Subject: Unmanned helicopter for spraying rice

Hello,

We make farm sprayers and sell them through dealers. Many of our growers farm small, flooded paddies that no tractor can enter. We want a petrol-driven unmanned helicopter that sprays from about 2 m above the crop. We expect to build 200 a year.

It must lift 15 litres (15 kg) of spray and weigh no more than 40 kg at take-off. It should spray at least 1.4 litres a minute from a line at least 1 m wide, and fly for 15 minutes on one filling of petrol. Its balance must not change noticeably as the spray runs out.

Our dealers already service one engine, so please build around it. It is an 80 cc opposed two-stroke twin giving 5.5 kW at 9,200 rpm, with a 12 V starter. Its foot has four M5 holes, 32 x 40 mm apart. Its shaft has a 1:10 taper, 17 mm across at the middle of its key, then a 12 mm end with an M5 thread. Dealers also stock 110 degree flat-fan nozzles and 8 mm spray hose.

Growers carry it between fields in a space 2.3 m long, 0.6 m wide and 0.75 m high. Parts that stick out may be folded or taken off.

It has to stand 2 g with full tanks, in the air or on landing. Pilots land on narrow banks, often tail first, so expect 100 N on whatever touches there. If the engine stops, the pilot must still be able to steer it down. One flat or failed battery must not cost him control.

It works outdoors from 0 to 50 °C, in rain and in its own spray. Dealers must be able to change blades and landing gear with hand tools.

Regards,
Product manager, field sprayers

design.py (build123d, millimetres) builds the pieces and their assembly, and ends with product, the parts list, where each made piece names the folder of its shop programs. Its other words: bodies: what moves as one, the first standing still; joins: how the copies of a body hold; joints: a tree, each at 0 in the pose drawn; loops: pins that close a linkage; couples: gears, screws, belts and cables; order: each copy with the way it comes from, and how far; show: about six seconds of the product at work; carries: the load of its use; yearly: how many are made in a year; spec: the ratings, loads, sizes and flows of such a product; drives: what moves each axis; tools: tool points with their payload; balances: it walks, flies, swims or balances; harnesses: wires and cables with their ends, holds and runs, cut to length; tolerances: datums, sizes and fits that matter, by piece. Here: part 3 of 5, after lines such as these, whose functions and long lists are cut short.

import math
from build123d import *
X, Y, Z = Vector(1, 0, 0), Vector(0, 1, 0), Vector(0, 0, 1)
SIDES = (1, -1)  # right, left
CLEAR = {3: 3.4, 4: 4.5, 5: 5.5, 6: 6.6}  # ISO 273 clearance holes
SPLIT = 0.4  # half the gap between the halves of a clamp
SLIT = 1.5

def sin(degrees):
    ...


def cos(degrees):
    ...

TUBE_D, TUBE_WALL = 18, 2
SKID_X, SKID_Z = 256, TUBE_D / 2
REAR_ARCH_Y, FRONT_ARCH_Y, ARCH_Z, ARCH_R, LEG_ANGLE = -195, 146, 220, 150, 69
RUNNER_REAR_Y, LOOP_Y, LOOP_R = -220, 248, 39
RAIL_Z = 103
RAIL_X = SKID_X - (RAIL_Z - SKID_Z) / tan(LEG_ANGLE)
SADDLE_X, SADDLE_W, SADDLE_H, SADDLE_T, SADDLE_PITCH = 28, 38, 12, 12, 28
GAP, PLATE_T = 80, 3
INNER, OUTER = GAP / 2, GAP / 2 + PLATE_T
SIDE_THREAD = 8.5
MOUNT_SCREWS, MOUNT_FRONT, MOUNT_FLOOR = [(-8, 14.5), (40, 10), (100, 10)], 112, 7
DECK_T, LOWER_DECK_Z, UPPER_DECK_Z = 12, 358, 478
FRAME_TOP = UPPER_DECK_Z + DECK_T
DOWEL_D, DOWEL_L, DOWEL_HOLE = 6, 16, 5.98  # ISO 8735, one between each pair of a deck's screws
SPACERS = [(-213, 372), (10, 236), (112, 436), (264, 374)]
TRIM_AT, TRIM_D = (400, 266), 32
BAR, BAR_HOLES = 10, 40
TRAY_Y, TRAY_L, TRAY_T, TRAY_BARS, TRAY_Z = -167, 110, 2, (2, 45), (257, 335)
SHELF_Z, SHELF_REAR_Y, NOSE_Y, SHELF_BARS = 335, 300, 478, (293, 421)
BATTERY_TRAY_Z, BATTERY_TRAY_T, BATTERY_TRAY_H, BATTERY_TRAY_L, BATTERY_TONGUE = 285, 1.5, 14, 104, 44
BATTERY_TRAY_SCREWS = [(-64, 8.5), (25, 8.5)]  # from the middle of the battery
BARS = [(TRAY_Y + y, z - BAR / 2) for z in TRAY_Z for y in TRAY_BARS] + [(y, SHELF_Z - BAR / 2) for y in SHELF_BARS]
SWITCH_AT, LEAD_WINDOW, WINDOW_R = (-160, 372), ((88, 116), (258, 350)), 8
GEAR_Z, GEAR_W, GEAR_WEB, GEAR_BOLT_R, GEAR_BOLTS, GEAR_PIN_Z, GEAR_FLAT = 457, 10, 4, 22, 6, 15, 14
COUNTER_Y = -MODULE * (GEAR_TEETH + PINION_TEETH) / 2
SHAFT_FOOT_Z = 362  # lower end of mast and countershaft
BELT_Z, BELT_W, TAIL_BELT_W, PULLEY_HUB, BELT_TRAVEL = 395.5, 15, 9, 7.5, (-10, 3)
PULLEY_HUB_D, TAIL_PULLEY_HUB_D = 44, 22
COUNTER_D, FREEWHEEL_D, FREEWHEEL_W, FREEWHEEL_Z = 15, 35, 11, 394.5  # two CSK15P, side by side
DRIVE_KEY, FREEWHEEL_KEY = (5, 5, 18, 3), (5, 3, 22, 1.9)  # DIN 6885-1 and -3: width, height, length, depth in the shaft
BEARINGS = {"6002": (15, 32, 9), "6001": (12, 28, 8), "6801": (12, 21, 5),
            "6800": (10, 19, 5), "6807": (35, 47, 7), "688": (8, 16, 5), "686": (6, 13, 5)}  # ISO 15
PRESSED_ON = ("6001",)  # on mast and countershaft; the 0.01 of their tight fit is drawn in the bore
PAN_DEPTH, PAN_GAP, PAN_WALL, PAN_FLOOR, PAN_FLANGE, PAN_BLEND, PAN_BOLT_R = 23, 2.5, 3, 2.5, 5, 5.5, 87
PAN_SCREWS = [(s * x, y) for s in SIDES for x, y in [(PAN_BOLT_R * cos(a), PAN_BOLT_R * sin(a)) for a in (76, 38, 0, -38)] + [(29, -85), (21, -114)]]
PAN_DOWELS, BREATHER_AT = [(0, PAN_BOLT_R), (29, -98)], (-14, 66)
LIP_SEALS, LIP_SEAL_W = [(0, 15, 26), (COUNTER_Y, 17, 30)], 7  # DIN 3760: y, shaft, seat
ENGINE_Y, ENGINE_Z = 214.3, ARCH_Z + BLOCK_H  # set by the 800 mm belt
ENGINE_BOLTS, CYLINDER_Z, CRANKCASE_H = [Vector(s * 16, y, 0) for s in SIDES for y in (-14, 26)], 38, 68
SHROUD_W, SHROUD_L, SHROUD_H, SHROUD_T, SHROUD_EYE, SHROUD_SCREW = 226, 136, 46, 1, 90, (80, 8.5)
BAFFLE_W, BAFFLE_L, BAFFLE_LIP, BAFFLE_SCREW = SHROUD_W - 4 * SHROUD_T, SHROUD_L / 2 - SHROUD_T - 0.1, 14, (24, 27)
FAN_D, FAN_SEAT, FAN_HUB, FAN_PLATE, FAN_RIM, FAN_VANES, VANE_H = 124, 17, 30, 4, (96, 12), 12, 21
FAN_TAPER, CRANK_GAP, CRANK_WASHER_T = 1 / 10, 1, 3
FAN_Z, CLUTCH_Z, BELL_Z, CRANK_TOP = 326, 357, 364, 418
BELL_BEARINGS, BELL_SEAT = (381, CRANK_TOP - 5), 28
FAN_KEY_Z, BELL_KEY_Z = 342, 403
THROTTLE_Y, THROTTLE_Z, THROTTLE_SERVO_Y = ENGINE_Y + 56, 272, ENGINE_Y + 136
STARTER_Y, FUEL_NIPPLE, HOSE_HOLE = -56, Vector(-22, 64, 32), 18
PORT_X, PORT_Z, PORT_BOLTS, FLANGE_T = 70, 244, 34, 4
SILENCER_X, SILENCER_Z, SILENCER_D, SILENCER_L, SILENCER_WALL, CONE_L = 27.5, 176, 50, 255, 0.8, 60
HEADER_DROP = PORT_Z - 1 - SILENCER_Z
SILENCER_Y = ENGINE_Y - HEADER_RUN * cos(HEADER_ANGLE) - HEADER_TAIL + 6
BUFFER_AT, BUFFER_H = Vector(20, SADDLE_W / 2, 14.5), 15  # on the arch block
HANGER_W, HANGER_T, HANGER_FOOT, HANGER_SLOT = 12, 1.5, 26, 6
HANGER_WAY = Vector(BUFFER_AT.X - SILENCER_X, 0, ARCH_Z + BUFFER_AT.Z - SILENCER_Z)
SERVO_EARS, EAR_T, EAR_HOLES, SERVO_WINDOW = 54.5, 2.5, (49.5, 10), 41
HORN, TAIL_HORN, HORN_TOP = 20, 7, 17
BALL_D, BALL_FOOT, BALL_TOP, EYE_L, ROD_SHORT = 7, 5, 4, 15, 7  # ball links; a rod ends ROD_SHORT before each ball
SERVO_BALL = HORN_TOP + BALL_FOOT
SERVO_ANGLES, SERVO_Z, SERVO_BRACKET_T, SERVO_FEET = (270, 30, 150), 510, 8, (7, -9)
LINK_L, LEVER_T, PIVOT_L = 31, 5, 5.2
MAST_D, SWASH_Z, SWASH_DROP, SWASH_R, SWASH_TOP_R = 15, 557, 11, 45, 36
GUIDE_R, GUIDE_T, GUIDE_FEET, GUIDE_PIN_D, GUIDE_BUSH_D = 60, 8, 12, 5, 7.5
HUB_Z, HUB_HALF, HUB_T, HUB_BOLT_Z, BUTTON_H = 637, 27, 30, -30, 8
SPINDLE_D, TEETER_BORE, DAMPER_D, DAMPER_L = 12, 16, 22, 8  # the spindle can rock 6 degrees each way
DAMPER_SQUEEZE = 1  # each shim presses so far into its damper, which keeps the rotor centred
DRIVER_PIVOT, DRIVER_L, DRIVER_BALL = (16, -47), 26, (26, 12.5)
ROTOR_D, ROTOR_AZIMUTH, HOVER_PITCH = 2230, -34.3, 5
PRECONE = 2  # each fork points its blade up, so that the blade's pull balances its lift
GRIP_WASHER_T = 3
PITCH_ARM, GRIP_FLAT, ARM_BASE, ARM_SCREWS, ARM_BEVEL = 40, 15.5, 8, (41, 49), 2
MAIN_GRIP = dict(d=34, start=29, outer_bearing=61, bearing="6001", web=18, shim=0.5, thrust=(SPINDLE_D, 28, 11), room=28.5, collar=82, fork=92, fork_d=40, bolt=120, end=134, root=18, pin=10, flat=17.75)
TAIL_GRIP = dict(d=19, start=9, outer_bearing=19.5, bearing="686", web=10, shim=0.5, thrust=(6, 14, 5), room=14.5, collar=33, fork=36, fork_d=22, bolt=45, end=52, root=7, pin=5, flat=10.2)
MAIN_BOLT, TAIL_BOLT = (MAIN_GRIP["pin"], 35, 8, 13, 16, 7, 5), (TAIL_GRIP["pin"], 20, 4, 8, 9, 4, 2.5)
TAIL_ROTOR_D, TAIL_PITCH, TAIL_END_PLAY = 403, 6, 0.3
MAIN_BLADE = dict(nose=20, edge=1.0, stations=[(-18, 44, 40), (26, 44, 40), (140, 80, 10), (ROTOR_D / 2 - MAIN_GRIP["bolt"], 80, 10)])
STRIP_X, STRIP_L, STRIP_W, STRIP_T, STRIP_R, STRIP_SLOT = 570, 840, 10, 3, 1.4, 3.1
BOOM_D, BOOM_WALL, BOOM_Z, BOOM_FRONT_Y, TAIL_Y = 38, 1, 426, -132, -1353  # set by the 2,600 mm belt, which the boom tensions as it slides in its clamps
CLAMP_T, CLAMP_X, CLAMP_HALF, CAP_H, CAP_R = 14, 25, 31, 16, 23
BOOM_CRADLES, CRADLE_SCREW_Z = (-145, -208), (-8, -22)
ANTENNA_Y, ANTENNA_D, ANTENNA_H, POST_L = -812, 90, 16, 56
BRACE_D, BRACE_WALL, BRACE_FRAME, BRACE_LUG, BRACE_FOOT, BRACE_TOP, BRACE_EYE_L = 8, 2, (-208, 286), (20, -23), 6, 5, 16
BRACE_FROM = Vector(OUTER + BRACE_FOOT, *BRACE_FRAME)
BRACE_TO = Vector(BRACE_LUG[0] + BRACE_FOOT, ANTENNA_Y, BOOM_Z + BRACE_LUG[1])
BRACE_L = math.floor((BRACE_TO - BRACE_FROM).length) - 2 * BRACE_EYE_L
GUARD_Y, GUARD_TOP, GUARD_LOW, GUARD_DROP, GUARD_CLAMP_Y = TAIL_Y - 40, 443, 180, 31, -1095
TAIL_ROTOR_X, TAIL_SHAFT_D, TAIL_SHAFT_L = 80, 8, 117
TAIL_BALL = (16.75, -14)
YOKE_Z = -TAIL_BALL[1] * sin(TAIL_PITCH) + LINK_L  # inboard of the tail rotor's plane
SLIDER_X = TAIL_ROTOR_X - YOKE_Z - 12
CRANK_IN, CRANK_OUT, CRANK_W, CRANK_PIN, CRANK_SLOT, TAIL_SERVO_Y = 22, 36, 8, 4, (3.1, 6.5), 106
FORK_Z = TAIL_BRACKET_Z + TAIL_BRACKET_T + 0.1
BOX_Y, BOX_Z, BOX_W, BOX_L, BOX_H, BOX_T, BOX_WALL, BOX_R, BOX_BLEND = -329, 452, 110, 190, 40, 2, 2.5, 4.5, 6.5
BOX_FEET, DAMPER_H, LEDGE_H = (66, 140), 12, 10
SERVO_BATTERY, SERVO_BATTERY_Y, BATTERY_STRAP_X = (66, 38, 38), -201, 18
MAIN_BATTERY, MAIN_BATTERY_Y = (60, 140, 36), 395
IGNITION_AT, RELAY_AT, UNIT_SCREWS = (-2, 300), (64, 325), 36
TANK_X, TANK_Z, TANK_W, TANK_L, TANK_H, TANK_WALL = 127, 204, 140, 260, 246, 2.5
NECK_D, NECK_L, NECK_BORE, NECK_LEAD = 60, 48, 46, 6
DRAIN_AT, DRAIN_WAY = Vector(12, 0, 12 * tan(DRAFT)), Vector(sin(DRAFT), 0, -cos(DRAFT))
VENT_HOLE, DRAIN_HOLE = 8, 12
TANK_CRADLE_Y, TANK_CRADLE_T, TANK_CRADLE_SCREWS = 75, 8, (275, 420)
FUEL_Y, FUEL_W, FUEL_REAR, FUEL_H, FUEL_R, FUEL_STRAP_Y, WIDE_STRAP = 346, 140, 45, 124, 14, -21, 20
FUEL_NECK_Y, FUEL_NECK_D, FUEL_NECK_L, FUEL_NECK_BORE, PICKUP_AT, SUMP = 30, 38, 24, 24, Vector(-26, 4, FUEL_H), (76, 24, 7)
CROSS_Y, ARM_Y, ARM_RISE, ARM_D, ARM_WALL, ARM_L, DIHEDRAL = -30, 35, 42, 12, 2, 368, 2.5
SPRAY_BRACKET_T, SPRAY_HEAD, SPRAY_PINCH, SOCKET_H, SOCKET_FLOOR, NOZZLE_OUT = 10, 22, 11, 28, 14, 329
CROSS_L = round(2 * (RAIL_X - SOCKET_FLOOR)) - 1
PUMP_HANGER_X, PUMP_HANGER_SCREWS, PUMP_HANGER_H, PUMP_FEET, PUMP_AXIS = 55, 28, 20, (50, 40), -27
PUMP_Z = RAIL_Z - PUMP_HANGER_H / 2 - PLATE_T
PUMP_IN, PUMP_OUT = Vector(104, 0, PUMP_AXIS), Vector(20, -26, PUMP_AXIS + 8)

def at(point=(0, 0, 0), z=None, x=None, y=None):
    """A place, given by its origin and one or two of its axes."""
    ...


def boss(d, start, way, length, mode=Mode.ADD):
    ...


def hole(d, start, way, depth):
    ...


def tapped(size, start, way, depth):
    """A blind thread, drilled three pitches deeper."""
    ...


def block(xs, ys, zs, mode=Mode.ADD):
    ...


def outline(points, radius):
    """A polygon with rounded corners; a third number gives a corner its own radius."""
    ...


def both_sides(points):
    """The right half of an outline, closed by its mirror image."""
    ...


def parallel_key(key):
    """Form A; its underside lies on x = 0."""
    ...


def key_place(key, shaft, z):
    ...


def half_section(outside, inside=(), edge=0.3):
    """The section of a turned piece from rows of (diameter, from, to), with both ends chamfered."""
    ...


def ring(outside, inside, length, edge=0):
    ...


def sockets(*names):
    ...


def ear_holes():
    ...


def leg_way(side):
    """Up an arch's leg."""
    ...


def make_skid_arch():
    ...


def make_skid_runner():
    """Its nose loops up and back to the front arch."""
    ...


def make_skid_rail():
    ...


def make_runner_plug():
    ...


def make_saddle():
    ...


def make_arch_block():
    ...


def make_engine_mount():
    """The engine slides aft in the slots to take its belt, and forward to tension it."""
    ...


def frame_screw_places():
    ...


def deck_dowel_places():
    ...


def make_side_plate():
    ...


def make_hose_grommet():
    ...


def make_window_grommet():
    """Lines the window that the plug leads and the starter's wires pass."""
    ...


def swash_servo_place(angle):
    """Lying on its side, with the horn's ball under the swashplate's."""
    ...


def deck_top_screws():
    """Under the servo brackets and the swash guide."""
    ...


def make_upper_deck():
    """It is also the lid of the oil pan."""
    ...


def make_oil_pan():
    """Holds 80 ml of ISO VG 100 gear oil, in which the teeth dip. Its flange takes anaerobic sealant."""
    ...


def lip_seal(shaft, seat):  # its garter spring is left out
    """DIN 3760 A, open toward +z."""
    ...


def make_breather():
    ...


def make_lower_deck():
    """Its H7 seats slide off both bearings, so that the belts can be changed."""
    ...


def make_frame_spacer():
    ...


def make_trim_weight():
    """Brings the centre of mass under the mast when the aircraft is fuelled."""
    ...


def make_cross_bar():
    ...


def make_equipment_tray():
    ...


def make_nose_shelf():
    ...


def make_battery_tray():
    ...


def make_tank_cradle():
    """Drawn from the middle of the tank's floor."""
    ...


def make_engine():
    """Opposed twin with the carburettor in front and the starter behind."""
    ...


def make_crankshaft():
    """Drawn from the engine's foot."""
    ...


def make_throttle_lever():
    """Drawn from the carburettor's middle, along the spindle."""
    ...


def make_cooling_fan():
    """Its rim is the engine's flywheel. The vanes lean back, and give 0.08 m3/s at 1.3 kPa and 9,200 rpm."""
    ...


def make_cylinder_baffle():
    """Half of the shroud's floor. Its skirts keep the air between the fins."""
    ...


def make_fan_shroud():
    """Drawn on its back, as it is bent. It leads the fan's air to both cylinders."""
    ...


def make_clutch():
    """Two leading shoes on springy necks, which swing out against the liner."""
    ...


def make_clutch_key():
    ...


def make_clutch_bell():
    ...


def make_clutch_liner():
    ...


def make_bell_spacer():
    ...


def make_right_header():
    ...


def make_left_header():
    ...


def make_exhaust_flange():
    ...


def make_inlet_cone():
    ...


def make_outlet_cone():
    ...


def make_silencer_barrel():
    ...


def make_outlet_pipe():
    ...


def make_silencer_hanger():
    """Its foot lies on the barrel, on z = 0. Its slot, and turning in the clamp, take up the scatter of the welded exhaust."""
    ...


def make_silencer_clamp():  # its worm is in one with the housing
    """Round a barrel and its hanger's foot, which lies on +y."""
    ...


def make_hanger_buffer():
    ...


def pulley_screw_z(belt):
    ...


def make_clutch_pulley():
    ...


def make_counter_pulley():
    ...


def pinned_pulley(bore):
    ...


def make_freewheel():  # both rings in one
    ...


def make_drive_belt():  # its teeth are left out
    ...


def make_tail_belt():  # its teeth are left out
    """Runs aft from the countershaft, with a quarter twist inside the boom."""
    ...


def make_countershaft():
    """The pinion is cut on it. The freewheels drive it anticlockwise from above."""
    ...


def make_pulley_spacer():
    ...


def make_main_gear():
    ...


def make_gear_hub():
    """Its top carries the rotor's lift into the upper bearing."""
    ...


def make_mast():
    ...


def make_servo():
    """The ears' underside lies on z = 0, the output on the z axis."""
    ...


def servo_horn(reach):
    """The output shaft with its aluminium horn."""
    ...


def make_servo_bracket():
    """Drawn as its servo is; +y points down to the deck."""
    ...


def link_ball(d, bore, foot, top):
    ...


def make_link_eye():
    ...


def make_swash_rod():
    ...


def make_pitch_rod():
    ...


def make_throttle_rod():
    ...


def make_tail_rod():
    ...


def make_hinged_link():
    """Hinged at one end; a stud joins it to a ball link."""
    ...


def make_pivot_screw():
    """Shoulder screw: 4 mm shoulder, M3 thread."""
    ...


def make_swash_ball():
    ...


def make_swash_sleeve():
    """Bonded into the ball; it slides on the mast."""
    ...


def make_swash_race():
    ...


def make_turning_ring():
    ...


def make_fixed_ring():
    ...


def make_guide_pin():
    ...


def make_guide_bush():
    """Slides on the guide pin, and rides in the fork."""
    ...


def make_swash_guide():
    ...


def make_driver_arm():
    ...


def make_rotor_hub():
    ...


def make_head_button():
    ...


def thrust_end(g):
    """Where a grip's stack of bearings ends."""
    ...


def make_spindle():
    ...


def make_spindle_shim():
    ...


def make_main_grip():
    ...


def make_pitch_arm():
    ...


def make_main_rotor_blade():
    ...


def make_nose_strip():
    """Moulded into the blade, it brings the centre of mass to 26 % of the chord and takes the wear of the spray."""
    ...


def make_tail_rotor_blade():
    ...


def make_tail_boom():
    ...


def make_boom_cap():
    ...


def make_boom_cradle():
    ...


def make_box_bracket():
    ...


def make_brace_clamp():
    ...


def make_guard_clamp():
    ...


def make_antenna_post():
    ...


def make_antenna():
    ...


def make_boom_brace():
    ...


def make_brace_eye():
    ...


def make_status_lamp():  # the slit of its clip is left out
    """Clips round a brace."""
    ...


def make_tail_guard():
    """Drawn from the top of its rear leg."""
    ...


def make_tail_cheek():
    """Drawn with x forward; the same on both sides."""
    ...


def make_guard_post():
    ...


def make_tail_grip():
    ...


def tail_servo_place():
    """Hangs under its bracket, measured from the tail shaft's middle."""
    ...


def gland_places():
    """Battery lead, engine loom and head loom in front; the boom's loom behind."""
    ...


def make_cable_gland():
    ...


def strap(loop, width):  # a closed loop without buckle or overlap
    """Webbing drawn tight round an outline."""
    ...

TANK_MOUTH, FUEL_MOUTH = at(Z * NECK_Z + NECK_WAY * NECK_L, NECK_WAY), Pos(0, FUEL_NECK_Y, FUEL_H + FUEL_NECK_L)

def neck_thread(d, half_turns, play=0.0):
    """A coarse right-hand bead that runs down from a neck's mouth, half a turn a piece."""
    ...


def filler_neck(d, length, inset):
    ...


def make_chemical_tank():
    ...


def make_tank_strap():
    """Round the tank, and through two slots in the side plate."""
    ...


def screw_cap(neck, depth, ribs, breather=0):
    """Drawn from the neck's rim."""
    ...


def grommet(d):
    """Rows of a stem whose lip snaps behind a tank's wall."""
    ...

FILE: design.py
def make_tank_vent():  # its valve is left out
    with BuildPart() as part:
        revolve(half_section([*grommet(VENT_HOLE), (18, 0, 16)], [(2, -7, 16)], 1), Axis.Z)
    return part.part


def make_tank_drain():
    """Pushed into the tank's floor with its grommet; z points down, to a push-in port."""
    with BuildPart() as part:
        revolve(half_section([*grommet(DRAIN_HOLE), (17, 0, 26), (15, 26, 32)], [(5, -7, 32)]), Axis.Z)
    return part.part


def fuel_body(inset):
    """Its sump sits in the shelf, and keeps the tank from sliding."""
    half, (length, width, depth) = FUEL_W / 2 - inset, SUMP
    with BuildPart(mode=Mode.PRIVATE) as body:
        with BuildSketch(Plane.XY.offset(inset)):
            with BuildLine():
                Polyline(*both_sides([(half, 0), (half, inset - FUEL_REAR)]))
                ThreePointArc((-half, 0), (0, half), (half, 0))
            make_face()
        extrude(amount=FUEL_H - 2 * inset)
        fillet([e for e in body.edges() if e.center().Y < -1 or e.geom_type == GeomType.CIRCLE], FUEL_R - inset)
        with BuildSketch(Plane.XY.offset(inset)), Locations((0, PICKUP_AT.Y)):
            SlotOverall(length - 2 * inset, width - 2 * inset)
        extrude(amount=-depth)
        fillet(body.faces().filter_by(Plane.XY).sort_by(Axis.Z)[1].inner_wires()[0].edges(), 0.8 + inset)
        fillet(body.faces().sort_by(Axis.Z)[0].edges(), 5 - inset)
        with Locations((0, FUEL_NECK_Y, FUEL_H)):
            add(filler_neck(FUEL_NECK_D, FUEL_NECK_L, inset))
        fillet(body.edges(Select.NEW), 2 + inset)
        if not inset:
            add([FUEL_MOUTH * bead for bead in neck_thread(FUEL_NECK_D, (1, 2, 3))])
    return body.part


def make_fuel_tank():
    with BuildPart() as part:
        add(fuel_body(0))
        add(fuel_body(TANK_WALL), mode=Mode.SUBTRACT)
        hole(FUEL_NECK_BORE, (0, FUEL_NECK_Y, FUEL_H), Z, FUEL_NECK_L)
        hole(VENT_HOLE, PICKUP_AT, -Z, 8)
    return part.part


def make_fuel_pickup():  # its cock is drawn open, in one with the lever
    """A dip tube with its grommet, a felt filter in the sump, and a cock with a barb that points aft."""
    floor = 2 * TANK_WALL - FUEL_H - SUMP[2]
    with BuildPart() as part:
        revolve(half_section([(7.5, floor, floor + 18), (5, floor, 0), *grommet(VENT_HOLE), (14, 0, 14)], [(3, floor, 10)]), Axis.Z)
        boss(4, (0, -5, 8), -Y, 11)
        hole(2.4, (0, 0, 8), -Y, 16)
        block((-1.5, 1.5), (-16, 5), (14, 20))
    return part.part


def make_fuel_strap():
    """Round the fuel tank and its shelf."""
    return strap(outline(both_sides([(FUEL_W / 2, -PLATE_T), (FUEL_W / 2, FUEL_H, FUEL_R)]), 0), WIDE_STRAP)


# ---------------------------------------------------------------- Spray gear

def make_tube_socket():
    """The inner half of a rail's clamp; the cross tube is bonded into it."""
    way = Vector(sin(DIHEDRAL), cos(DIHEDRAL), 0)
    with BuildPart() as part:
        with BuildSketch():
            add(outline(both_sides([(SADDLE_W / 2, SPLIT), (SADDLE_W / 2, 14), (9, 19, 6), (9, SOCKET_H)]), 1))
            Circle(TUBE_D / 2, mode=Mode.SUBTRACT)
        extrude(amount=8, both=True)
        hole(ARM_D + 0.1, way * SOCKET_FLOOR, way, SOCKET_H)
        for side in SIDES:
            tapped(4, (side * SADDLE_PITCH / 2, SPLIT, 0), Y, 9)
    return part.part


def make_spray_bracket():
    """Drawn with x forward and y up from the rail; its slit end pinches the arm."""
    arm, low, high = ARM_Y - CROSS_Y, ARM_RISE - SPRAY_HEAD / 2, ARM_RISE + SPRAY_HEAD / 2
    end = arm + SPRAY_PINCH + 6
    with BuildPart() as part:
        extrude(outline([(-7, -20), (7, -20), (7, low + 6, 8), (arm - 16, low + 6, 8), (arm - 8, low), (end, low), (end, high), (-7, high, 14)], 2), SPRAY_BRACKET_T / 2, both=True)
        hole(ARM_D, (arm, ARM_RISE, -SPRAY_BRACKET_T), Z, 2 * SPRAY_BRACKET_T)
        block((arm, end), (ARM_RISE - SLIT / 2, ARM_RISE + SLIT / 2), (-SPRAY_BRACKET_T, SPRAY_BRACKET_T), Mode.SUBTRACT)
        hole(CLEAR[4], (arm + SPRAY_PINCH, ARM_RISE, 0), Y, SPRAY_HEAD)
        hole(4, (arm + SPRAY_PINCH, ARM_RISE, 0), -Y, SPRAY_HEAD)
        for side in SIDES:
            hole(CLEAR[4], (0, side * SADDLE_PITCH / 2, -SPRAY_BRACKET_T), Z, 2 * SPRAY_BRACKET_T)
    return part.part


def make_spray_arm():
    return ring(ARM_D, ARM_D - 2 * ARM_WALL, ARM_L)


def make_cross_tube():
    return ring(ARM_D, ARM_D - 2 * ARM_WALL, CROSS_L)


def make_pump_hanger():
    with BuildPart() as part:
        with BuildSketch():
            RectangleRounded(PUMP_HANGER_SCREWS + 12, PUMP_HANGER_H, 3)
        extrude(amount=5, both=True)
        hole(ARM_D + 0.1, (0, 0, -5), Z, 10)
        for side in SIDES:
            tapped(4, (side * PUMP_HANGER_SCREWS / 2, -PUMP_HANGER_H / 2, 0), Y, SIDE_THREAD)
    return part.part


def make_pump_plate():
    with BuildPart() as part:
        with BuildSketch():
            RectangleRounded(2 * PUMP_HANGER_X + 14, PUMP_FEET[1] + 16, 6)
            for pitches in ((2 * PUMP_HANGER_X, PUMP_HANGER_SCREWS), PUMP_FEET):
                with GridLocations(*pitches, 2, 2):
                    Circle(CLEAR[4] / 2, mode=Mode.SUBTRACT)
        extrude(amount=PLATE_T)
    return part.part


def make_spray_pump():
    """Motor, diaphragm head and strainer, hanging from four rubber feet."""
    with BuildPart() as part:
        for place in GridLocations(*PUMP_FEET, 2, 2):
            boss(12, place.position, -Z, 10)
        block((-31, 31), (-25, 25), (-11, -8))
        boss(38, (-50, 0, PUMP_AXIS), X, 50)
        with BuildSketch(Plane.YZ), Locations((0, PUMP_AXIS)):
            RectangleRounded(-2 * PUMP_OUT.Y, 44, 5)
        extrude(amount=44)
        boss(18, (44, 0, PUMP_AXIS), X, PUMP_IN.X - 44)
        boss(30, (82, -20, PUMP_AXIS), Y, 36)
        for place in GridLocations(*PUMP_FEET, 2, 2):
            hole(4, place.position, -Z, 9)
        hole(10, PUMP_IN, -X, 12)
        hole(10, PUMP_OUT, Y, 12)
        sockets("pump")
    return part.part


def hose_tee(*ports):
    """A push-in tee for 8 mm hose on a 10 mm stem."""
    with BuildPart() as part:
        revolve(half_section([(10, -10, 0), (17, 0, 20)]), Axis.Z)
        for way in ports:
            boss(15, (0, 0, 11), way, 20)
        for way in ports:
            hole(6, (0, 0, 11), way, 20)
        hole(7, (0, 0, -10), Z, 25)
    return part.part


def make_suction_cock():  # drawn open, in one with its lever
    """A tee with a T-port ball. A quarter turn shuts off the pump, and leaves both tanks joined."""
    with BuildPart() as part:
        add(hose_tee(Z, X))
        boss(9, (0, -7, 11), -Y, 8)
        block((-3, 3), (-18, -14), (6, 34))
    return part.part


def make_nozzle_body():  # the hinge and screw of its clamp are left out
    """Clamps round the arm, which lies along x. Its push-in port and its anti-drip valve point inboard."""
    with BuildPart() as part:
        revolve(half_section([(14, -50, -40), (20, -40, 26)], edge=1), Axis.Z)
        boss(25, (-12, 0, 0), X, 24)
        boss(14, (0, 0, 18), -X, 26)
        boss(16, (0, 0, -32), -X, 16)
        boss(28, (-14, 0, -32), -X, 20)
        hole(ARM_D, (-15, 0, 0), X, 30)
        hole(5, (2, 0, 18), -X, 28)
        hole(2.6, (0, 0, 18), -Z, 9)
        Torus(9, 1.8, rotation=(0, 90, 0), mode=Mode.SUBTRACT)
        hole(2.6, (0, 0, -9), -Z, 41)
    return part.part


def make_nozzle_tip():
    with BuildPart() as part:
        revolve(half_section([(9, -73, -68), (22, -68, -44)], [(1.2, -73, -66), (5, -66, -50), (14, -50, -44)]), Axis.Z)
        for side in SIDES:
            block((side * 10, side * 14), (-1.5, 1.5), (-64, -46))
    return part.part


# ---------------------------------------------------------------- Standard parts

def key_socket(across, top):
    with BuildSketch(Plane.XY.offset(top), mode=Mode.PRIVATE) as hexagon:
        RegularPolygon(across / 2, 6, major_radius=False)
    extrude(hexagon.sketch, -0.6 * across, mode=Mode.SUBTRACT)


def cap_screw(size, length):
    """ISO 4762."""
    head, key = {3: (5.5, 2.5), 4: (7, 3), 5: (8.5, 4), 6: (10, 5), 8: (13, 6)}[size]
    with BuildPart() as part:
        revolve(half_section([(size, -length, 0), (head, 0, size)], edge=size / 10), Axis.Z)
        key_socket(key, size)
    return part.part


def shoulder_screw(d, length, size, thread_length, head, head_height, key):
    """ISO 7379: the plain shoulder passes both cheeks of a fork."""
    with BuildPart() as part:
        revolve(half_section([(size, -length - thread_length, -length), (d - 0.03, -length, 0), (head, 0, head_height)], edge=size / 10), Axis.Z)
        key_socket(key, head_height)
    return part.part


def make_deck_dowel():
    """A screw in its tapped end draws it out."""
    with BuildPart() as part:
        revolve(half_section([(DOWEL_D, -DOWEL_L, 0)], [(3.3, -8, 0)], 0.4), Axis.Z)
    return part.part


def set_screw(length):
    """ISO 4026 M4."""
    with BuildPart() as part:
        revolve(half_section([(4, -length, 0)], edge=0.5), Axis.Z)
        key_socket(2, 0)
    return part.part


def threaded_rod(size, length):
    with BuildPart() as part:
        revolve(half_section([(size, -length, 0)]), Axis.Z)
    return part.part


def hexagon(across, height, bore, collar=0):
    """A nut or standoff; a lock nut has its nylon ring in the collar."""
    with BuildPart() as part:
        with BuildSketch():
            RegularPolygon(across / 2, 6, major_radius=False)
        extrude(amount=height)
        if collar:
            boss(0.94 * across, (0, 0, height), Z, collar)
        hole(bore, (0, 0, 0), Z, height + collar)
    return part.part


def make_clinch_nut():
    with BuildPart() as part:
        revolve(half_section([(4.2, -0.9, 0), (6.3, 0, 1.5)], [(3, -0.9, 1.5)], 0), Axis.Z)
    return part.part


def bearing_rings(name, pressed_on=False):
    """Inner ring, and outer ring with balls and seals."""
    bore, outside, width = BEARINGS[name]
    parting = round(bore + 0.32 * (outside - bore), 1)
    return ring(parting, bore - 0.01 * pressed_on, width, 0.15), ring(outside, parting + 0.2, width, 0.15)


def thrust_rings(g):
    """Housing washer, and shaft washer with the balls."""
    bore, outside, height = g["thrust"]
    return ring(outside, bore + 0.4, 0.3 * height), ring(outside - 0.2, bore, 0.7 * height)


# ---------------------------------------------------------------- Places

def z_way(place):
    return place.z_axis.direction


def eye_toward(ball, point):
    """A ball link on its ball, swivelled toward a point."""
    way = (point - ball.position).normalized()
    return at(ball.position, (z_way(ball) - way * z_way(ball).dot(way)).normalized(), way)


def rod_between(a, b, short=ROD_SHORT, length=None):
    way = (b.position - a.position).normalized()
    length = length or round((b.position - a.position).length) - 2 * short
    return at((a.position + b.position - way * length) / 2, way, eye_toward(a, b.position).y_axis.direction)


def driver_knee():
    """Where a driver arm meets its link, in the head's frame."""
    pivot, ball = Vector(DRIVER_PIVOT[0], 0, DRIVER_PIVOT[1]), Vector(DRIVER_BALL[0], 0, SWASH_Z - HUB_Z)
    span, way = (ball - pivot).length, (ball - pivot).normalized()
    along = (DRIVER_L ** 2 - LINK_L ** 2 + span ** 2) / (2 * span)
    return pivot + way * along + way.cross(Y) * math.sqrt(DRIVER_L ** 2 - along ** 2)


HALVES = (Rot(0, 0, 0), Rot(0, 0, 180))
ENGINE = Pos(0, ENGINE_Y, ENGINE_Z)
HEAD = Pos(0, 0, HUB_Z) * Rot(0, 0, ROTOR_AZIMUTH)
GEAR = Pos(0, 0, GEAR_Z) * Rot(0, 0, ROTOR_AZIMUTH)
SWASH = Pos(0, 0, SWASH_Z) * Rot(0, 0, ROTOR_AZIMUTH)
TAIL = Pos(0, TAIL_Y, BOOM_Z)
TAIL_HEAD = TAIL * at(X * TAIL_ROTOR_X, -X, Z)
ANTENNA = Pos(0, ANTENNA_Y, BOOM_Z + CAP_H + POST_L)
REAR_BATTERY = Pos(0, SERVO_BATTERY_Y, TRAY_Z[0] + TRAY_T)
BATTERY_TRAY = Pos(0, MAIN_BATTERY_Y, BATTERY_TRAY_Z)
FRONT_BATTERY = BATTERY_TRAY * Pos(0, 0, BATTERY_TRAY_T)
BAFFLES = [ENGINE * Pos(0, 0, CRANKCASE_H) * half for half in HALVES]
PAN = Pos(0, 0, UPPER_DECK_Z)
BOX = Pos(0, BOX_Y, BOX_Z)
GLANDS = [BOX * place for place in gland_places()]
PUMP = Pos(0, CROSS_Y, PUMP_Z)
FUEL = Pos(0, FUEL_Y, SHELF_Z + PLATE_T)
TANKS = [half * Pos(TANK_X, 0, TANK_Z) for half in HALVES]
TANK_CAPS, FUEL_CAP = [tank * TANK_MOUTH for tank in TANKS], FUEL * FUEL_MOUTH
GRIPS = [HEAD * half * Rot(-HOVER_PITCH, 0, 0) for half in HALVES]
TAIL_GRIPS = [TAIL_HEAD * half * Rot(-TAIL_PITCH, 0, 0) for half in HALVES]
BLADES = [grip * Pos(MAIN_GRIP["bolt"], 0, 0) * Rot(0, -PRECONE, 0) for grip in GRIPS]
TAIL_BLADES = [grip * Pos(TAIL_GRIP["bolt"], 0, 0) for grip in TAIL_GRIPS]
RAIL_CLAMPS = [at((s * RAIL_X, CROSS_Y, RAIL_Z), x=Vector(-s * sin(DIHEDRAL), 0, cos(DIHEDRAL)), y=Vector(s * cos(DIHEDRAL), 0, sin(DIHEDRAL))) for s in SIDES]
ARM_ROOTS = [Pos(0, ARM_Y - CROSS_Y, 0) * clamp * at((ARM_RISE, SADDLE_H, 0), Y, X) for clamp in RAIL_CLAMPS]
NOZZLES = [root * at(Z * NOZZLE_OUT, X, Z) for root in ARM_ROOTS]
ARCH_SADDLES = [at((s * SADDLE_X, y, ARCH_Z), X, y=-Z) for y in (REAR_ARCH_Y, FRONT_ARCH_Y) for s in SIDES]
TOP_CAPS = [at((0, y, BOOM_Z), -Y, X) for y in (*BOOM_CRADLES, GUARD_CLAMP_Y, ANTENNA_Y)]
BOX_BRACKETS = [at((0, BOX_Y + s * BOX_FEET[1] / 2, BOOM_Z), -Y, X) for s in SIDES]
LOWER_CAPS = [place * Rot(0, 0, 180) for place in BOX_BRACKETS]
SILENCERS = [at((s * SILENCER_X, SILENCER_Y, SILENCER_Z), -Y) for s in SIDES]
BUFFERS = [at((s * BUFFER_AT.X, REAR_ARCH_Y + BUFFER_AT.Y, ARCH_Z + BUFFER_AT.Z), Y) for s in SIDES]
HANGERS = [at((s * SILENCER_X, REAR_ARCH_Y + BUFFER_AT.Y + BUFFER_H, SILENCER_Z), Vector(s * HANGER_WAY.X, 0, HANGER_WAY.Z).normalized(), y=Y) for s in SIDES]
# Both aerials stand on the left landing gear, at right angles to each other
AERIALS = [at(Vector(-SKID_X, REAR_ARCH_Y, SKID_Z) + leg_way(-1) * 60, leg_way(-1), -Y), at((-RAIL_X, -100, RAIL_Z), -Y, X)]
PULLEYS = [at((0, ENGINE_Y, BELT_Z)), at((0, COUNTER_Y, BELT_Z), -Z, X), at((0, COUNTER_Y, BOOM_Z)), TAIL * at(z=-X, x=-Y)]
SERVOS = [*map(swash_servo_place, SERVO_ANGLES), at((INNER, THROTTLE_SERVO_Y, THROTTLE_Z), -X, Y), TAIL * tail_servo_place()]
HORNS = [servo * Rot(0, 0, turn) for servo, turn in zip(SERVOS, (180, 180, 180, 90, -90))]
THROTTLE = at((0, THROTTLE_Y, THROTTLE_Z), X, -Z)
BELLCRANK = TAIL * Pos(SLIDER_X, CRANK_OUT, 0)
UNITS = [at((INNER, *place), -X, y=Z) for place in (IGNITION_AT, RELAY_AT)]
SWITCH = at((OUTER, *SWITCH_AT), X, Y)
RECEIVER = Pos(0, SERVO_BATTERY_Y, TRAY_Z[1] + TRAY_T)
TEES = [PUMP * at(PUMP_IN, X, Y), PUMP * at(PUMP_OUT, -Y, X)]
DRAINS = [tank * at(DRAIN_AT, DRAIN_WAY, y=-Y) for tank in TANKS]
STRIP = Pos(STRIP_X, STRIP_W / 2 - MAIN_BLADE["nose"], 0)
KNEE = driver_knee()
DRIVER_ROOT = Vector(DRIVER_PIVOT[0], 0, DRIVER_PIVOT[1])

# The balls at both ends of each rod: three swash rods, throttle, tail, two pitch rods
ROD_BALLS = [(horn * Pos(HORN, 0, SERVO_BALL), Rot(0, 0, a) * at((SWASH_R, 0, SWASH_Z - SWASH_DROP), X)) for horn, a in zip(HORNS, SERVO_ANGLES)]
ROD_BALLS += [(HORNS[3] * Pos(HORN, 0, SERVO_BALL), THROTTLE * at((HORN, 0, INNER - SERVO_BALL), -Z)),
              (HORNS[4] * Pos(TAIL_HORN, 0, SERVO_BALL), BELLCRANK * Pos(CRANK_IN, 0, FORK_Z + LEVER_T + BALL_FOOT))]
ROD_BALLS += [(grip * at(-Y * PITCH_ARM, -Y), SWASH * half * at(-Y * SWASH_TOP_R, -Y)) for grip, half in zip(GRIPS, HALVES)]
# Pivot and ball of each hinged link: two that drive the swashplate, two at the tail
HINGED = [(HEAD * half * at(KNEE + Y * DRIVER_BALL[1], -Y), SWASH * half * at((*DRIVER_BALL, 0), Y)) for half in HALVES]
HINGED += [(TAIL_HEAD * half * at((*TAIL_BALL, YOKE_Z), X), grip * at((*TAIL_BALL, 0), -Y)) for grip, half in zip(TAIL_GRIPS, HALVES)]
BALLS = [ball for pair in ROD_BALLS for ball in pair] + [ball for _, ball in HINGED]
EYES = [eye_toward(a, b.position) for pair in ROD_BALLS for a, b in (pair, pair[::-1])] + [eye_toward(ball, pivot.position) for pivot, ball in HINGED]
BRACE_BALLS = [[at((s * p.X, p.Y, p.Z), s * X) for p in (BRACE_FROM, BRACE_TO)] for s in SIDES]
BRACES = [rod_between(*pair, length=BRACE_L) for pair in BRACE_BALLS]
LAMP = BRACES[1] * Pos(0, 0, 262) * Rot(0, 0, -90)


def along_blade(grips, *stations):
    return [grip * at(X * x, X, -Z) for grip in grips for x in stations]


if __name__ == "__main__":
    screw = {size: cap_screw(*size) for size in ((3, 6), (3, 8), (3, 10), (3, 12), (3, 14), (3, 20), (4, 6), (4, 8), (4, 10), (4, 12), (4, 16), (4, 20), (4, 25), (4, 30),
                                                 (5, 12), (5, 20), (5, 30), (5, 40), (6, 12))}
    nut = {3: hexagon(5.5, 2.4, 3, 1.6), 4: hexagon(7, 3.2, 4, 1.8), 5: hexagon(8, 4.7, 5, 1.3), 8: hexagon(13, 6.8, 8, 2.4)}
    inner, outer = ({name: bearing_rings(name, name in PRESSED_ON)[k] for name in BEARINGS} for k in (0, 1))
    grip_inner, grip_outer = bearing_rings(MAIN_GRIP["bearing"])
    arch, runner, rail, runner_plug, saddle = make_skid_arch(), make_skid_runner(), make_skid_rail(), make_runner_plug(), make_saddle()
    side_plate, frame_spacer, cross_bar, tray, tank_cradle = make_side_plate(), make_frame_spacer(), make_cross_bar(), make_equipment_tray(), make_tank_cradle()
    flange, inlet_cone, barrel, outlet_cone, outlet_pipe = make_exhaust_flange(), make_inlet_cone(), make_silencer_barrel(), make_outlet_cone(), make_outlet_pipe()
    servo, horn, servo_bracket, swash_rod, pitch_rod = make_servo(), servo_horn(HORN), make_servo_bracket(), make_swash_rod(), make_pitch_rod()
    ball, eye, hinged_link, pivot_screw = link_ball(BALL_D, 3, BALL_FOOT, BALL_TOP), make_link_eye(), make_hinged_link(), make_pivot_screw()
    driver_arm, main_grip, pitch_arm, main_blade = make_driver_arm(), make_main_grip(), make_pitch_arm(), make_main_rotor_blade()
    boom_cap, boom_cradle, box_bracket, antenna_post, brace = make_boom_cap(), make_boom_cradle(), make_box_bracket(), make_antenna_post(), make_boom_brace()
    brace_eye, brace_ball, cheek, tail_grip, tail_blade = make_brace_eye(), link_ball(10, 4, BRACE_FOOT, BRACE_TOP), make_tail_cheek(), make_tail_grip(), make_tail_rotor_blade()
    tank, tank_strap, tank_cap, vent, drain = make_chemical_tank(), make_tank_strap(), screw_cap(NECK_D, 24, 20), make_tank_vent(), make_tank_drain()
    socket, spray_bracket, spray_arm, pump_hanger, nozzle, tip = make_tube_socket(), make_spray_bracket(), make_spray_arm(), make_pump_hanger(), make_nozzle_body(), make_nozzle_tip()
    main_shim, tail_shim = (g["outer_bearing"] + BEARINGS[g["bearing"]][2] for g in (MAIN_GRIP, TAIL_GRIP))
    main_thrust, tail_thrust = thrust_rings(MAIN_GRIP), thrust_rings(TAIL_GRIP)
    flange_bolts = [at((s * PORT_X + k * PORT_BOLTS / 2, ENGINE_Y, PORT_Z - FLANGE_T), -Z) for s in SIDES for k in SIDES]
    box_feet = [BOX * foot for foot in GridLocations(*BOX_FEET, 2, 2)]
    drive_key, baffle, hanger, deck_dowel, gland = parallel_key(DRIVE_KEY), make_cylinder_baffle(), make_silencer_hanger(), make_deck_dowel(), make_cable_gland()
    shroud_screws = [place * at((s * SHROUD_SCREW[0], SHROUD_L / 2, SHROUD_SCREW[1]), Y) for place in BAFFLES for s in SIDES]
    battery_tray_screws = [BATTERY_TRAY * at((s * OUTER, y, z), s * X) for s in SIDES for y, z in BATTERY_TRAY_SCREWS]

    assembly = Compound(children=[
        *[Pos(0, y, ARCH_Z) * arch for y in (REAR_ARCH_Y, FRONT_ARCH_Y)],  # Skid arch
        *[at((s * SKID_X, 0, SKID_Z), leg_way(s), y=Y) * runner for s in SIDES],  # Skid runner
        *[at((s * RAIL_X, REAR_ARCH_Y, RAIL_Z), Y, y=leg_way(s)) * rail for s in SIDES],  # Skid rail
        *[at((s * SKID_X, RUNNER_REAR_Y, SKID_Z), -Y) * runner_plug for s in SIDES],  # Runner plug
        *[place * saddle for place in ARCH_SADDLES + RAIL_CLAMPS],  # Saddle
        *[place * at((s * SADDLE_PITCH / 2, SADDLE_H, 0), Y) * screw[4, 20] for place in ARCH_SADDLES for s in SIDES],  # Saddle screw
        Pos(0, REAR_ARCH_Y, ARCH_Z) * make_arch_block(),  # Arch block-1
        Pos(0, FRONT_ARCH_Y, ARCH_Z) * make_engine_mount(),  # Engine mount-1
        *[at(X * x, X, Y) * side_plate for x in (INNER, -OUTER)],  # Side plate
        *[at(X * x, X, Y) * make_window_grommet() for x in (INNER, -OUTER)],  # Window grommet
        at((-OUTER, ENGINE_Y + FUEL_NIPPLE.Y, ENGINE_Z + FUEL_NIPPLE.Z), X) * make_hose_grommet(),  # Hose grommet-1
        *[at((s * OUTER, y, z), s * X) * screw[4, 10] for s in SIDES for y, z in frame_screw_places()],  # Frame screw
        *[at((s * OUTER, y, z), s * X) * deck_dowel for s in SIDES for y, z in deck_dowel_places()],  # Deck dowel
        Pos(0, 0, LOWER_DECK_Z) * make_lower_deck(),  # Lower deck-1
        Pos(0, 0, UPPER_DECK_Z) * make_upper_deck(),  # Upper deck-1
        *[at((0, y, z), X) * frame_spacer for y, z in SPACERS],  # Frame spacer
        at((0, *TRIM_AT), X) * make_trim_weight(),  # Trim weight-1
        *[Pos(0, y, z) * cross_bar for y, z in BARS],  # Cross bar
        *[Pos(0, TRAY_Y, z) * tray for z in TRAY_Z],  # Equipment tray
        Pos(0, SHELF_REAR_Y, SHELF_Z) * make_nose_shelf(),  # Nose shelf-1
        BATTERY_TRAY * make_battery_tray(),  # Battery tray-1
        *[place * screw[4, 12] for place in battery_tray_screws],  # Battery tray screw
        *[place * at(-Z * (PLATE_T + BATTERY_TRAY_T), -Z) * nut[4] for place in battery_tray_screws],  # Battery tray nut
        *[Pos(s * BAR_HOLES / 2, y, z + BAR / 2 + (PLATE_T if y > 0 else TRAY_T)) * screw[4, 10] for y, z in BARS for s in SIDES],  # Tray screw
        *[place * at(Y * s * TANK_CRADLE_Y, -Y, X) * tank_cradle for place in TANKS for s in SIDES],  # Tank cradle
        *[half * at((INNER, s * TANK_CRADLE_Y, z), -X) * screw[4, 10] for half in HALVES for s in SIDES for z in TANK_CRADLE_SCREWS],  # Cradle screw

        ENGINE * make_engine(),  # Engine-1
        ENGINE * make_crankshaft(),  # Crankshaft-1
        THROTTLE * make_throttle_lever(),  # Throttle lever-1
        *[ENGINE * at(bolt - Z * MOUNT_FLOOR, -Z) * ring(15, 5.3, 1) for bolt in ENGINE_BOLTS],  # Engine washer
        *[ENGINE * at(bolt - Z * (MOUNT_FLOOR + 1), -Z) * screw[5, 20] for bolt in ENGINE_BOLTS],  # Engine screw
        *[place * baffle for place in BAFFLES],  # Cylinder baffle
        *[place * Pos(x, y, SHROUD_T) * screw[4, 10] for place in BAFFLES for x, y in both_sides([BAFFLE_SCREW])],  # Baffle screw
        *[place * at(Z * (BAFFLE_L - SHROUD_T - SHROUD_L / 2), -Z) * make_clinch_nut() for place in shroud_screws],  # Clinch nut
        *[Pos(0, ENGINE_Y, 0) * key_place(DRIVE_KEY, *seat) * drive_key for seat in ((FAN_SEAT, FAN_KEY_Z), (BELL_SEAT, BELL_KEY_Z))],  # Drive key
        Pos(0, ENGINE_Y, FAN_Z) * make_cooling_fan(),  # Cooling fan-1
        ENGINE * at(Z * (CRANKCASE_H + SHROUD_H), -Z, y=Y) * make_fan_shroud(),  # Fan shroud-1
        *[place * screw[3, 6] for place in shroud_screws],  # Shroud screw
        Pos(0, ENGINE_Y, CLUTCH_Z + 2) * make_clutch_key(),  # Clutch key-1
        Pos(0, ENGINE_Y, CLUTCH_Z) * make_clutch(),  # Clutch-1
        Pos(0, ENGINE_Y, BELL_Z) * make_clutch_bell(),  # Clutch bell-1
        Pos(0, ENGINE_Y, BELL_Z + 1) * make_clutch_liner(),  # Clutch liner-1
        *[Pos(0, ENGINE_Y, z) * inner["6801"] for z in BELL_BEARINGS],  # Bell bearing inner
        *[Pos(0, ENGINE_Y, z) * outer["6801"] for z in BELL_BEARINGS],  # Bell bearing outer
        Pos(0, ENGINE_Y, BELL_BEARINGS[0] + 5) * make_bell_spacer(),  # Bell spacer-1
        Pos(0, ENGINE_Y, CRANK_TOP) * ring(15, 5.3, CRANK_WASHER_T),  # Crank washer-1
        Pos(0, ENGINE_Y, CRANK_TOP + CRANK_WASHER_T) * screw[5, 12],  # Crank screw-1
        PULLEYS[0] * make_clutch_pulley(),  # Clutch pulley-1
        PULLEYS[0] * key_place(DRIVE_KEY, BELL_SEAT, pulley_screw_z(BELT_W)) * at(X * (DRIVE_KEY[1] + 6), X) * set_screw(6),  # Clutch pulley screw-1
        *[Pos(s * PORT_X, ENGINE_Y, PORT_Z - FLANGE_T) * flange for s in SIDES],  # Exhaust flange
        *[place * ring(7.6, 4.4, 1.8) for place in flange_bolts],  # Flange washer
        *[place * Pos(0, 0, 1.8) * screw[4, 12] for place in flange_bolts],  # Flange screw
        Pos(PORT_X, ENGINE_Y, SILENCER_Z + HEADER_DROP) * make_right_header(),  # Right header-1
        Pos(-PORT_X, ENGINE_Y, SILENCER_Z + HEADER_DROP) * make_left_header(),  # Left header-1
        *[place * inlet_cone for place in SILENCERS],  # Inlet cone
        *[place * Pos(0, 0, CONE_L) * barrel for place in SILENCERS],  # Silencer barrel
        *[place * at(Z * (SILENCER_L + 2 * CONE_L), -Z) * outlet_cone for place in SILENCERS],  # Outlet cone
        *[place * Pos(0, 0, SILENCER_L + 2 * CONE_L - 6) * outlet_pipe for place in SILENCERS],  # Outlet pipe
        *[place * make_hanger_buffer() for place in BUFFERS],  # Hanger buffer
        *[place * Pos(0, 0, SILENCER_D / 2) * hanger for place in HANGERS],  # Silencer hanger
        *[place * at(Y * (HANGER_FOOT - 9), -s * Y, y=Z) * make_silencer_clamp() for place, s in zip(HANGERS, SIDES)],  # Silencer clamp
        *[place * Pos(0, 0, BUFFER_H + HANGER_T) * ring(9, 4.3, 0.8) for place in BUFFERS],  # Hanger washer
        *[place * Pos(0, 0, BUFFER_H + HANGER_T + 0.8) * screw[4, 6] for place in BUFFERS],  # Hanger screw

        Pos(0, COUNTER_Y, BELT_Z) * make_drive_belt(),  # Drive belt-1
        Pos(0, COUNTER_Y, SHAFT_FOOT_Z) * make_countershaft(),  # Countershaft-1
        *[Pos(0, COUNTER_Y, z) * inner["6001"] for z in (SHAFT_FOOT_Z, UPPER_DECK_Z)],  # Countershaft bearing inner
        *[Pos(0, COUNTER_Y, z) * outer["6001"] for z in (SHAFT_FOOT_Z, UPPER_DECK_Z)],  # Countershaft bearing outer
        PULLEYS[1] * make_counter_pulley(),  # Countershaft pulley-1
        *[Pos(0, COUNTER_Y, z) * make_freewheel() for z in (FREEWHEEL_Z - FREEWHEEL_W, FREEWHEEL_Z)],  # Freewheel
        Pos(0, COUNTER_Y, 0) * key_place(FREEWHEEL_KEY, COUNTER_D, FREEWHEEL_Z) * parallel_key(FREEWHEEL_KEY),  # Freewheel key-1
        *[at((0, COUNTER_Y, FREEWHEEL_Z + s * FREEWHEEL_W), s * Z) * make_pulley_spacer() for s in SIDES],  # Pulley spacer
        PULLEYS[2] * pinned_pulley(COUNTER_D),  # Tail drive pulley-1
        *[place * at((-TAIL_PULLEY_HUB_D / 2, 0, pulley_screw_z(TAIL_BELT_W)), X) * ring(3, 0, TAIL_PULLEY_HUB_D, 0.3) for place in PULLEYS[2:]],  # Pulley pin
        PULLEYS[2] * make_tail_belt(),  # Tail belt-1
        Pos(0, 0, SHAFT_FOOT_Z) * Rot(0, 0, ROTOR_AZIMUTH) * make_mast(),  # Mast-1
        Pos(0, 0, SHAFT_FOOT_Z) * inner["6001"],  # Lower mast bearing inner-1
        Pos(0, 0, SHAFT_FOOT_Z) * outer["6001"],  # Lower mast bearing outer-1
        Pos(0, 0, UPPER_DECK_Z) * inner["6002"],  # Upper mast bearing inner-1
        Pos(0, 0, UPPER_DECK_Z) * outer["6002"],  # Upper mast bearing outer-1
        GEAR * make_gear_hub(),  # Gear hub-1
        GEAR * make_main_gear(),  # Main gear-1
        *[GEAR * place * Pos(0, 0, GEAR_W) * screw[4, 10] for place in PolarLocations(GEAR_BOLT_R, GEAR_BOLTS)],  # Gear screw
        GEAR * at((0, GEAR_FLAT, GEAR_PIN_Z), Y) * screw[5, 30],  # Gear cross bolt-1
        PAN * make_oil_pan(),  # Oil pan-1
        PAN * Pos(0, 0, -PAN_DEPTH - LIP_SEAL_W) * lip_seal(*LIP_SEALS[0][1:]),  # Mast seal-1
        PAN * Pos(0, COUNTER_Y, -PAN_DEPTH - LIP_SEAL_W) * lip_seal(*LIP_SEALS[1][1:]),  # Countershaft seal-1
        *[PAN * Pos(x, y, -PAN_FLANGE) * ring(3, 0, 10, 0.3) for x, y in PAN_DOWELS],  # Pan dowel
        *[PAN * at((x, y, -PAN_FLANGE), -Z) * screw[3, 10] for x, y in PAN_SCREWS],  # Pan screw
        Pos(*BREATHER_AT, FRAME_TOP) * make_breather(),  # Breather plug-1

        *[place * servo_bracket for place in SERVOS[:3]],  # Servo bracket
        *[place * servo for place in SERVOS[:4]],  # Servo
        *[place * horn for place in HORNS[:4]],  # Servo horn
        SERVOS[4] * servo,  # Tail servo-1
        HORNS[4] * servo_horn(TAIL_HORN),  # Tail servo horn-1
        *[place * Pos(x, y, EAR_T) * screw[3, 10] for place in SERVOS[:4] for x, y in ear_holes()],  # Servo screw
        *[SERVOS[4] * at((x, y, 0), -Z) * screw[3, 10] for x, y in ear_holes()],  # Servo screw
        *[SERVOS[3] * at((x, y, -PLATE_T), -Z) * nut[3] for x, y in ear_holes()],  # Servo nut
        *[at((x, y, UPPER_DECK_Z), -Z) * screw[4, 20] for x, y in deck_top_screws()],  # Deck screw
        at((0, -GUIDE_R, FRAME_TOP), -Y, X) * make_swash_guide(),  # Swash guide-1
        *[place * ball for place in BALLS],  # Link ball
        *[place * eye for place in EYES],  # Link eye
        *[place * Pos(0, 0, BALL_TOP) * screw[3, 14] for place in BALLS[:1] + BALLS[2:]],  # Link screw
        *[rod_between(*pair) * swash_rod for pair in ROD_BALLS[:3]],  # Swash rod
        rod_between(*ROD_BALLS[3]) * make_throttle_rod(),  # Throttle rod-1
        rod_between(*ROD_BALLS[4]) * make_tail_rod(),  # Tail rod-1
        *[rod_between(*pair) * pitch_rod for pair in ROD_BALLS[5:]],  # Pitch rod
        *[eye_toward(pivot, end.position) * hinged_link for pivot, end in HINGED],  # Hinged link
        *[eye_toward(end, pivot.position) * at(X * (ROD_SHORT + 0.5), -X) * threaded_rod(3, 14) for pivot, end in HINGED],  # Link stud
        *[pivot * Pos(0, 0, PIVOT_L / 2) * pivot_screw for pivot, _ in HINGED],  # Pivot screw
        *[HEAD * half * at(DRIVER_ROOT + Y * (HUB_T / 2 + PIVOT_L), Y) * pivot_screw for half in HALVES],  # Pivot screw

        SWASH * make_swash_sleeve(),  # Swash sleeve-1
        SWASH * make_swash_ball(),  # Swash ball-1
        SWASH * make_swash_race(),  # Swash race-1
        SWASH * make_turning_ring(),  # Turning ring-1
        SWASH * Pos(0, 0, -SWASH_DROP - 3) * inner["6807"],  # Swash bearing inner-1
        SWASH * Pos(0, 0, -SWASH_DROP - 3) * outer["6807"],  # Swash bearing outer-1
        Pos(0, 0, SWASH_Z - SWASH_DROP) * Rot(0, 0, SERVO_ANGLES[0]) * make_fixed_ring(),  # Fixed ring-1
        BALLS[1] * Pos(0, 0, 9.5) * threaded_rod(3, 20),  # Guide stud-1
        BALLS[1] * Pos(0, 0, BALL_TOP) * make_guide_pin(),  # Guide pin-1
        BALLS[1] * Pos(0, 0, GUIDE_R - SWASH_R) * make_guide_bush(),  # Guide bush-1
        *[HEAD * half * at(DRIVER_ROOT + Y * (HUB_T / 2 + 0.1), Y, (KNEE - DRIVER_ROOT).normalized()) * driver_arm for half in HALVES],  # Driver arm

        HEAD * make_rotor_hub(),  # Rotor hub-1
        HEAD * at((0, HUB_T / 2, HUB_BOLT_Z), Y) * screw[5, 40],  # Hub bolt-1
        HEAD * at((0, -HUB_T / 2, HUB_BOLT_Z), -Y) * nut[5],  # Hub nut-1
        HEAD * Pos(0, 0, HUB_T / 2) * make_head_button(),  # Head button-1
        HEAD * Pos(0, 0, HUB_T / 2 + BUTTON_H - 4) * screw[4, 10],  # Button screw-1
        HEAD * at(z=X) * make_spindle(),  # Spindle-1
        *[place * ring(DAMPER_D, SPINDLE_D, DAMPER_L, 0.5) for place in along_blade(GRIPS, HUB_HALF - DAMPER_L)],  # Head damper
        *[place * make_spindle_shim() for place in along_blade(GRIPS, HUB_HALF - DAMPER_SQUEEZE)],  # Spindle shim
        *[place * main_grip for place in along_blade(GRIPS, 0)],  # Main grip
        *[place * grip_inner for place in along_blade(GRIPS, MAIN_GRIP["start"], MAIN_GRIP["outer_bearing"])],  # Grip bearing inner
        *[place * grip_outer for place in along_blade(GRIPS, MAIN_GRIP["start"], MAIN_GRIP["outer_bearing"])],  # Grip bearing outer
        *[place * ring(28, 20, MAIN_GRIP["shim"]) for place in along_blade(GRIPS, main_shim)],  # Grip shim
        *[place * main_thrust[0] for place in along_blade(GRIPS, main_shim + MAIN_GRIP["shim"])],  # Grip thrust washer
        *[place * Rot(180, 0, 0) * main_thrust[1] for place in along_blade(GRIPS, thrust_end(MAIN_GRIP))],  # Grip thrust race
        *[place * ring(20, 6.4, GRIP_WASHER_T) for place in along_blade(GRIPS, thrust_end(MAIN_GRIP))],  # Grip washer
        *[place * screw[6, 12] for place in along_blade(GRIPS, thrust_end(MAIN_GRIP) + GRIP_WASHER_T)],  # Grip screw
        *[place * pitch_arm for place in GRIPS],  # Pitch arm
        *[place * at((x, -GRIP_FLAT - ARM_BASE, 0), -Y) * screw[4, 16] for place in GRIPS for x in ARM_SCREWS],  # Pitch arm screw
        *[place * main_blade for place in BLADES],  # Main rotor blade
        *[place * STRIP * make_nose_strip() for place in BLADES],  # Nose strip
        *[place * Pos(0, 0, MAIN_GRIP["flat"]) * shoulder_screw(*MAIN_BOLT) for place in BLADES],  # Main blade bolt
        *[place * at(-Z * MAIN_GRIP["flat"], -Z) * ring(16, 8.4, 1.6) for place in BLADES],  # Main blade washer
        *[place * at(-Z * (MAIN_GRIP["flat"] + 1.6), -Z) * nut[8] for place in BLADES],  # Main blade nut

        at((0, BOOM_FRONT_Y, BOOM_Z), -Y) * make_tail_boom(),  # Tail boom-1
        *[place * boom_cradle for place in TOP_CAPS[:2]],  # Boom cradle
        TOP_CAPS[2] * make_guard_clamp(),  # Guard clamp-1
        TOP_CAPS[3] * make_brace_clamp(),  # Brace clamp-1
        *[place * box_bracket for place in BOX_BRACKETS],  # Box bracket
        *[place * boom_cap for place in TOP_CAPS + LOWER_CAPS],  # Boom cap
        *[place * at((s * CLAMP_X, CAP_H, 0), Y) * screw[4, 25] for place in TOP_CAPS[:3] + LOWER_CAPS for s in SIDES],  # Boom cap screw
        *[Pos(s * CLAMP_X, ANTENNA_Y, BOOM_Z + CAP_H + 10) * threaded_rod(4, 35) for s in SIDES],  # Post stud
        *[Pos(s * CLAMP_X, ANTENNA_Y, BOOM_Z + CAP_H) * antenna_post for s in SIDES],  # Antenna post
        ANTENNA * make_antenna(),  # Satellite antenna-1
        *[ANTENNA * Pos(s * CLAMP_X, 0, PLATE_T) * screw[4, 10] for s in SIDES],  # Antenna screw
        *[place * brace for place in BRACES],  # Boom brace
        *[place * brace_ball for pair in BRACE_BALLS for place in pair],  # Brace ball
        *[eye_toward(a, b.position) * brace_eye for pair in BRACE_BALLS for a, b in (pair, pair[::-1])],  # Brace eye
        *[place * screw[4, 20] for foot, top in BRACE_BALLS for place in (foot * at(-Z * (BRACE_FOOT + PLATE_T), -Z), top * Pos(0, 0, BRACE_TOP))],  # Brace screw
        *[foot * Pos(0, 0, BRACE_TOP) * nut[4] for foot, _ in BRACE_BALLS],  # Brace nut
        LAMP * make_status_lamp(),  # Status lamp-1
        Pos(0, GUARD_Y, GUARD_TOP) * make_tail_guard(),  # Tail guard-1
        Pos(0, GUARD_Y, BOOM_Z) * make_guard_post(),  # Guard post-1
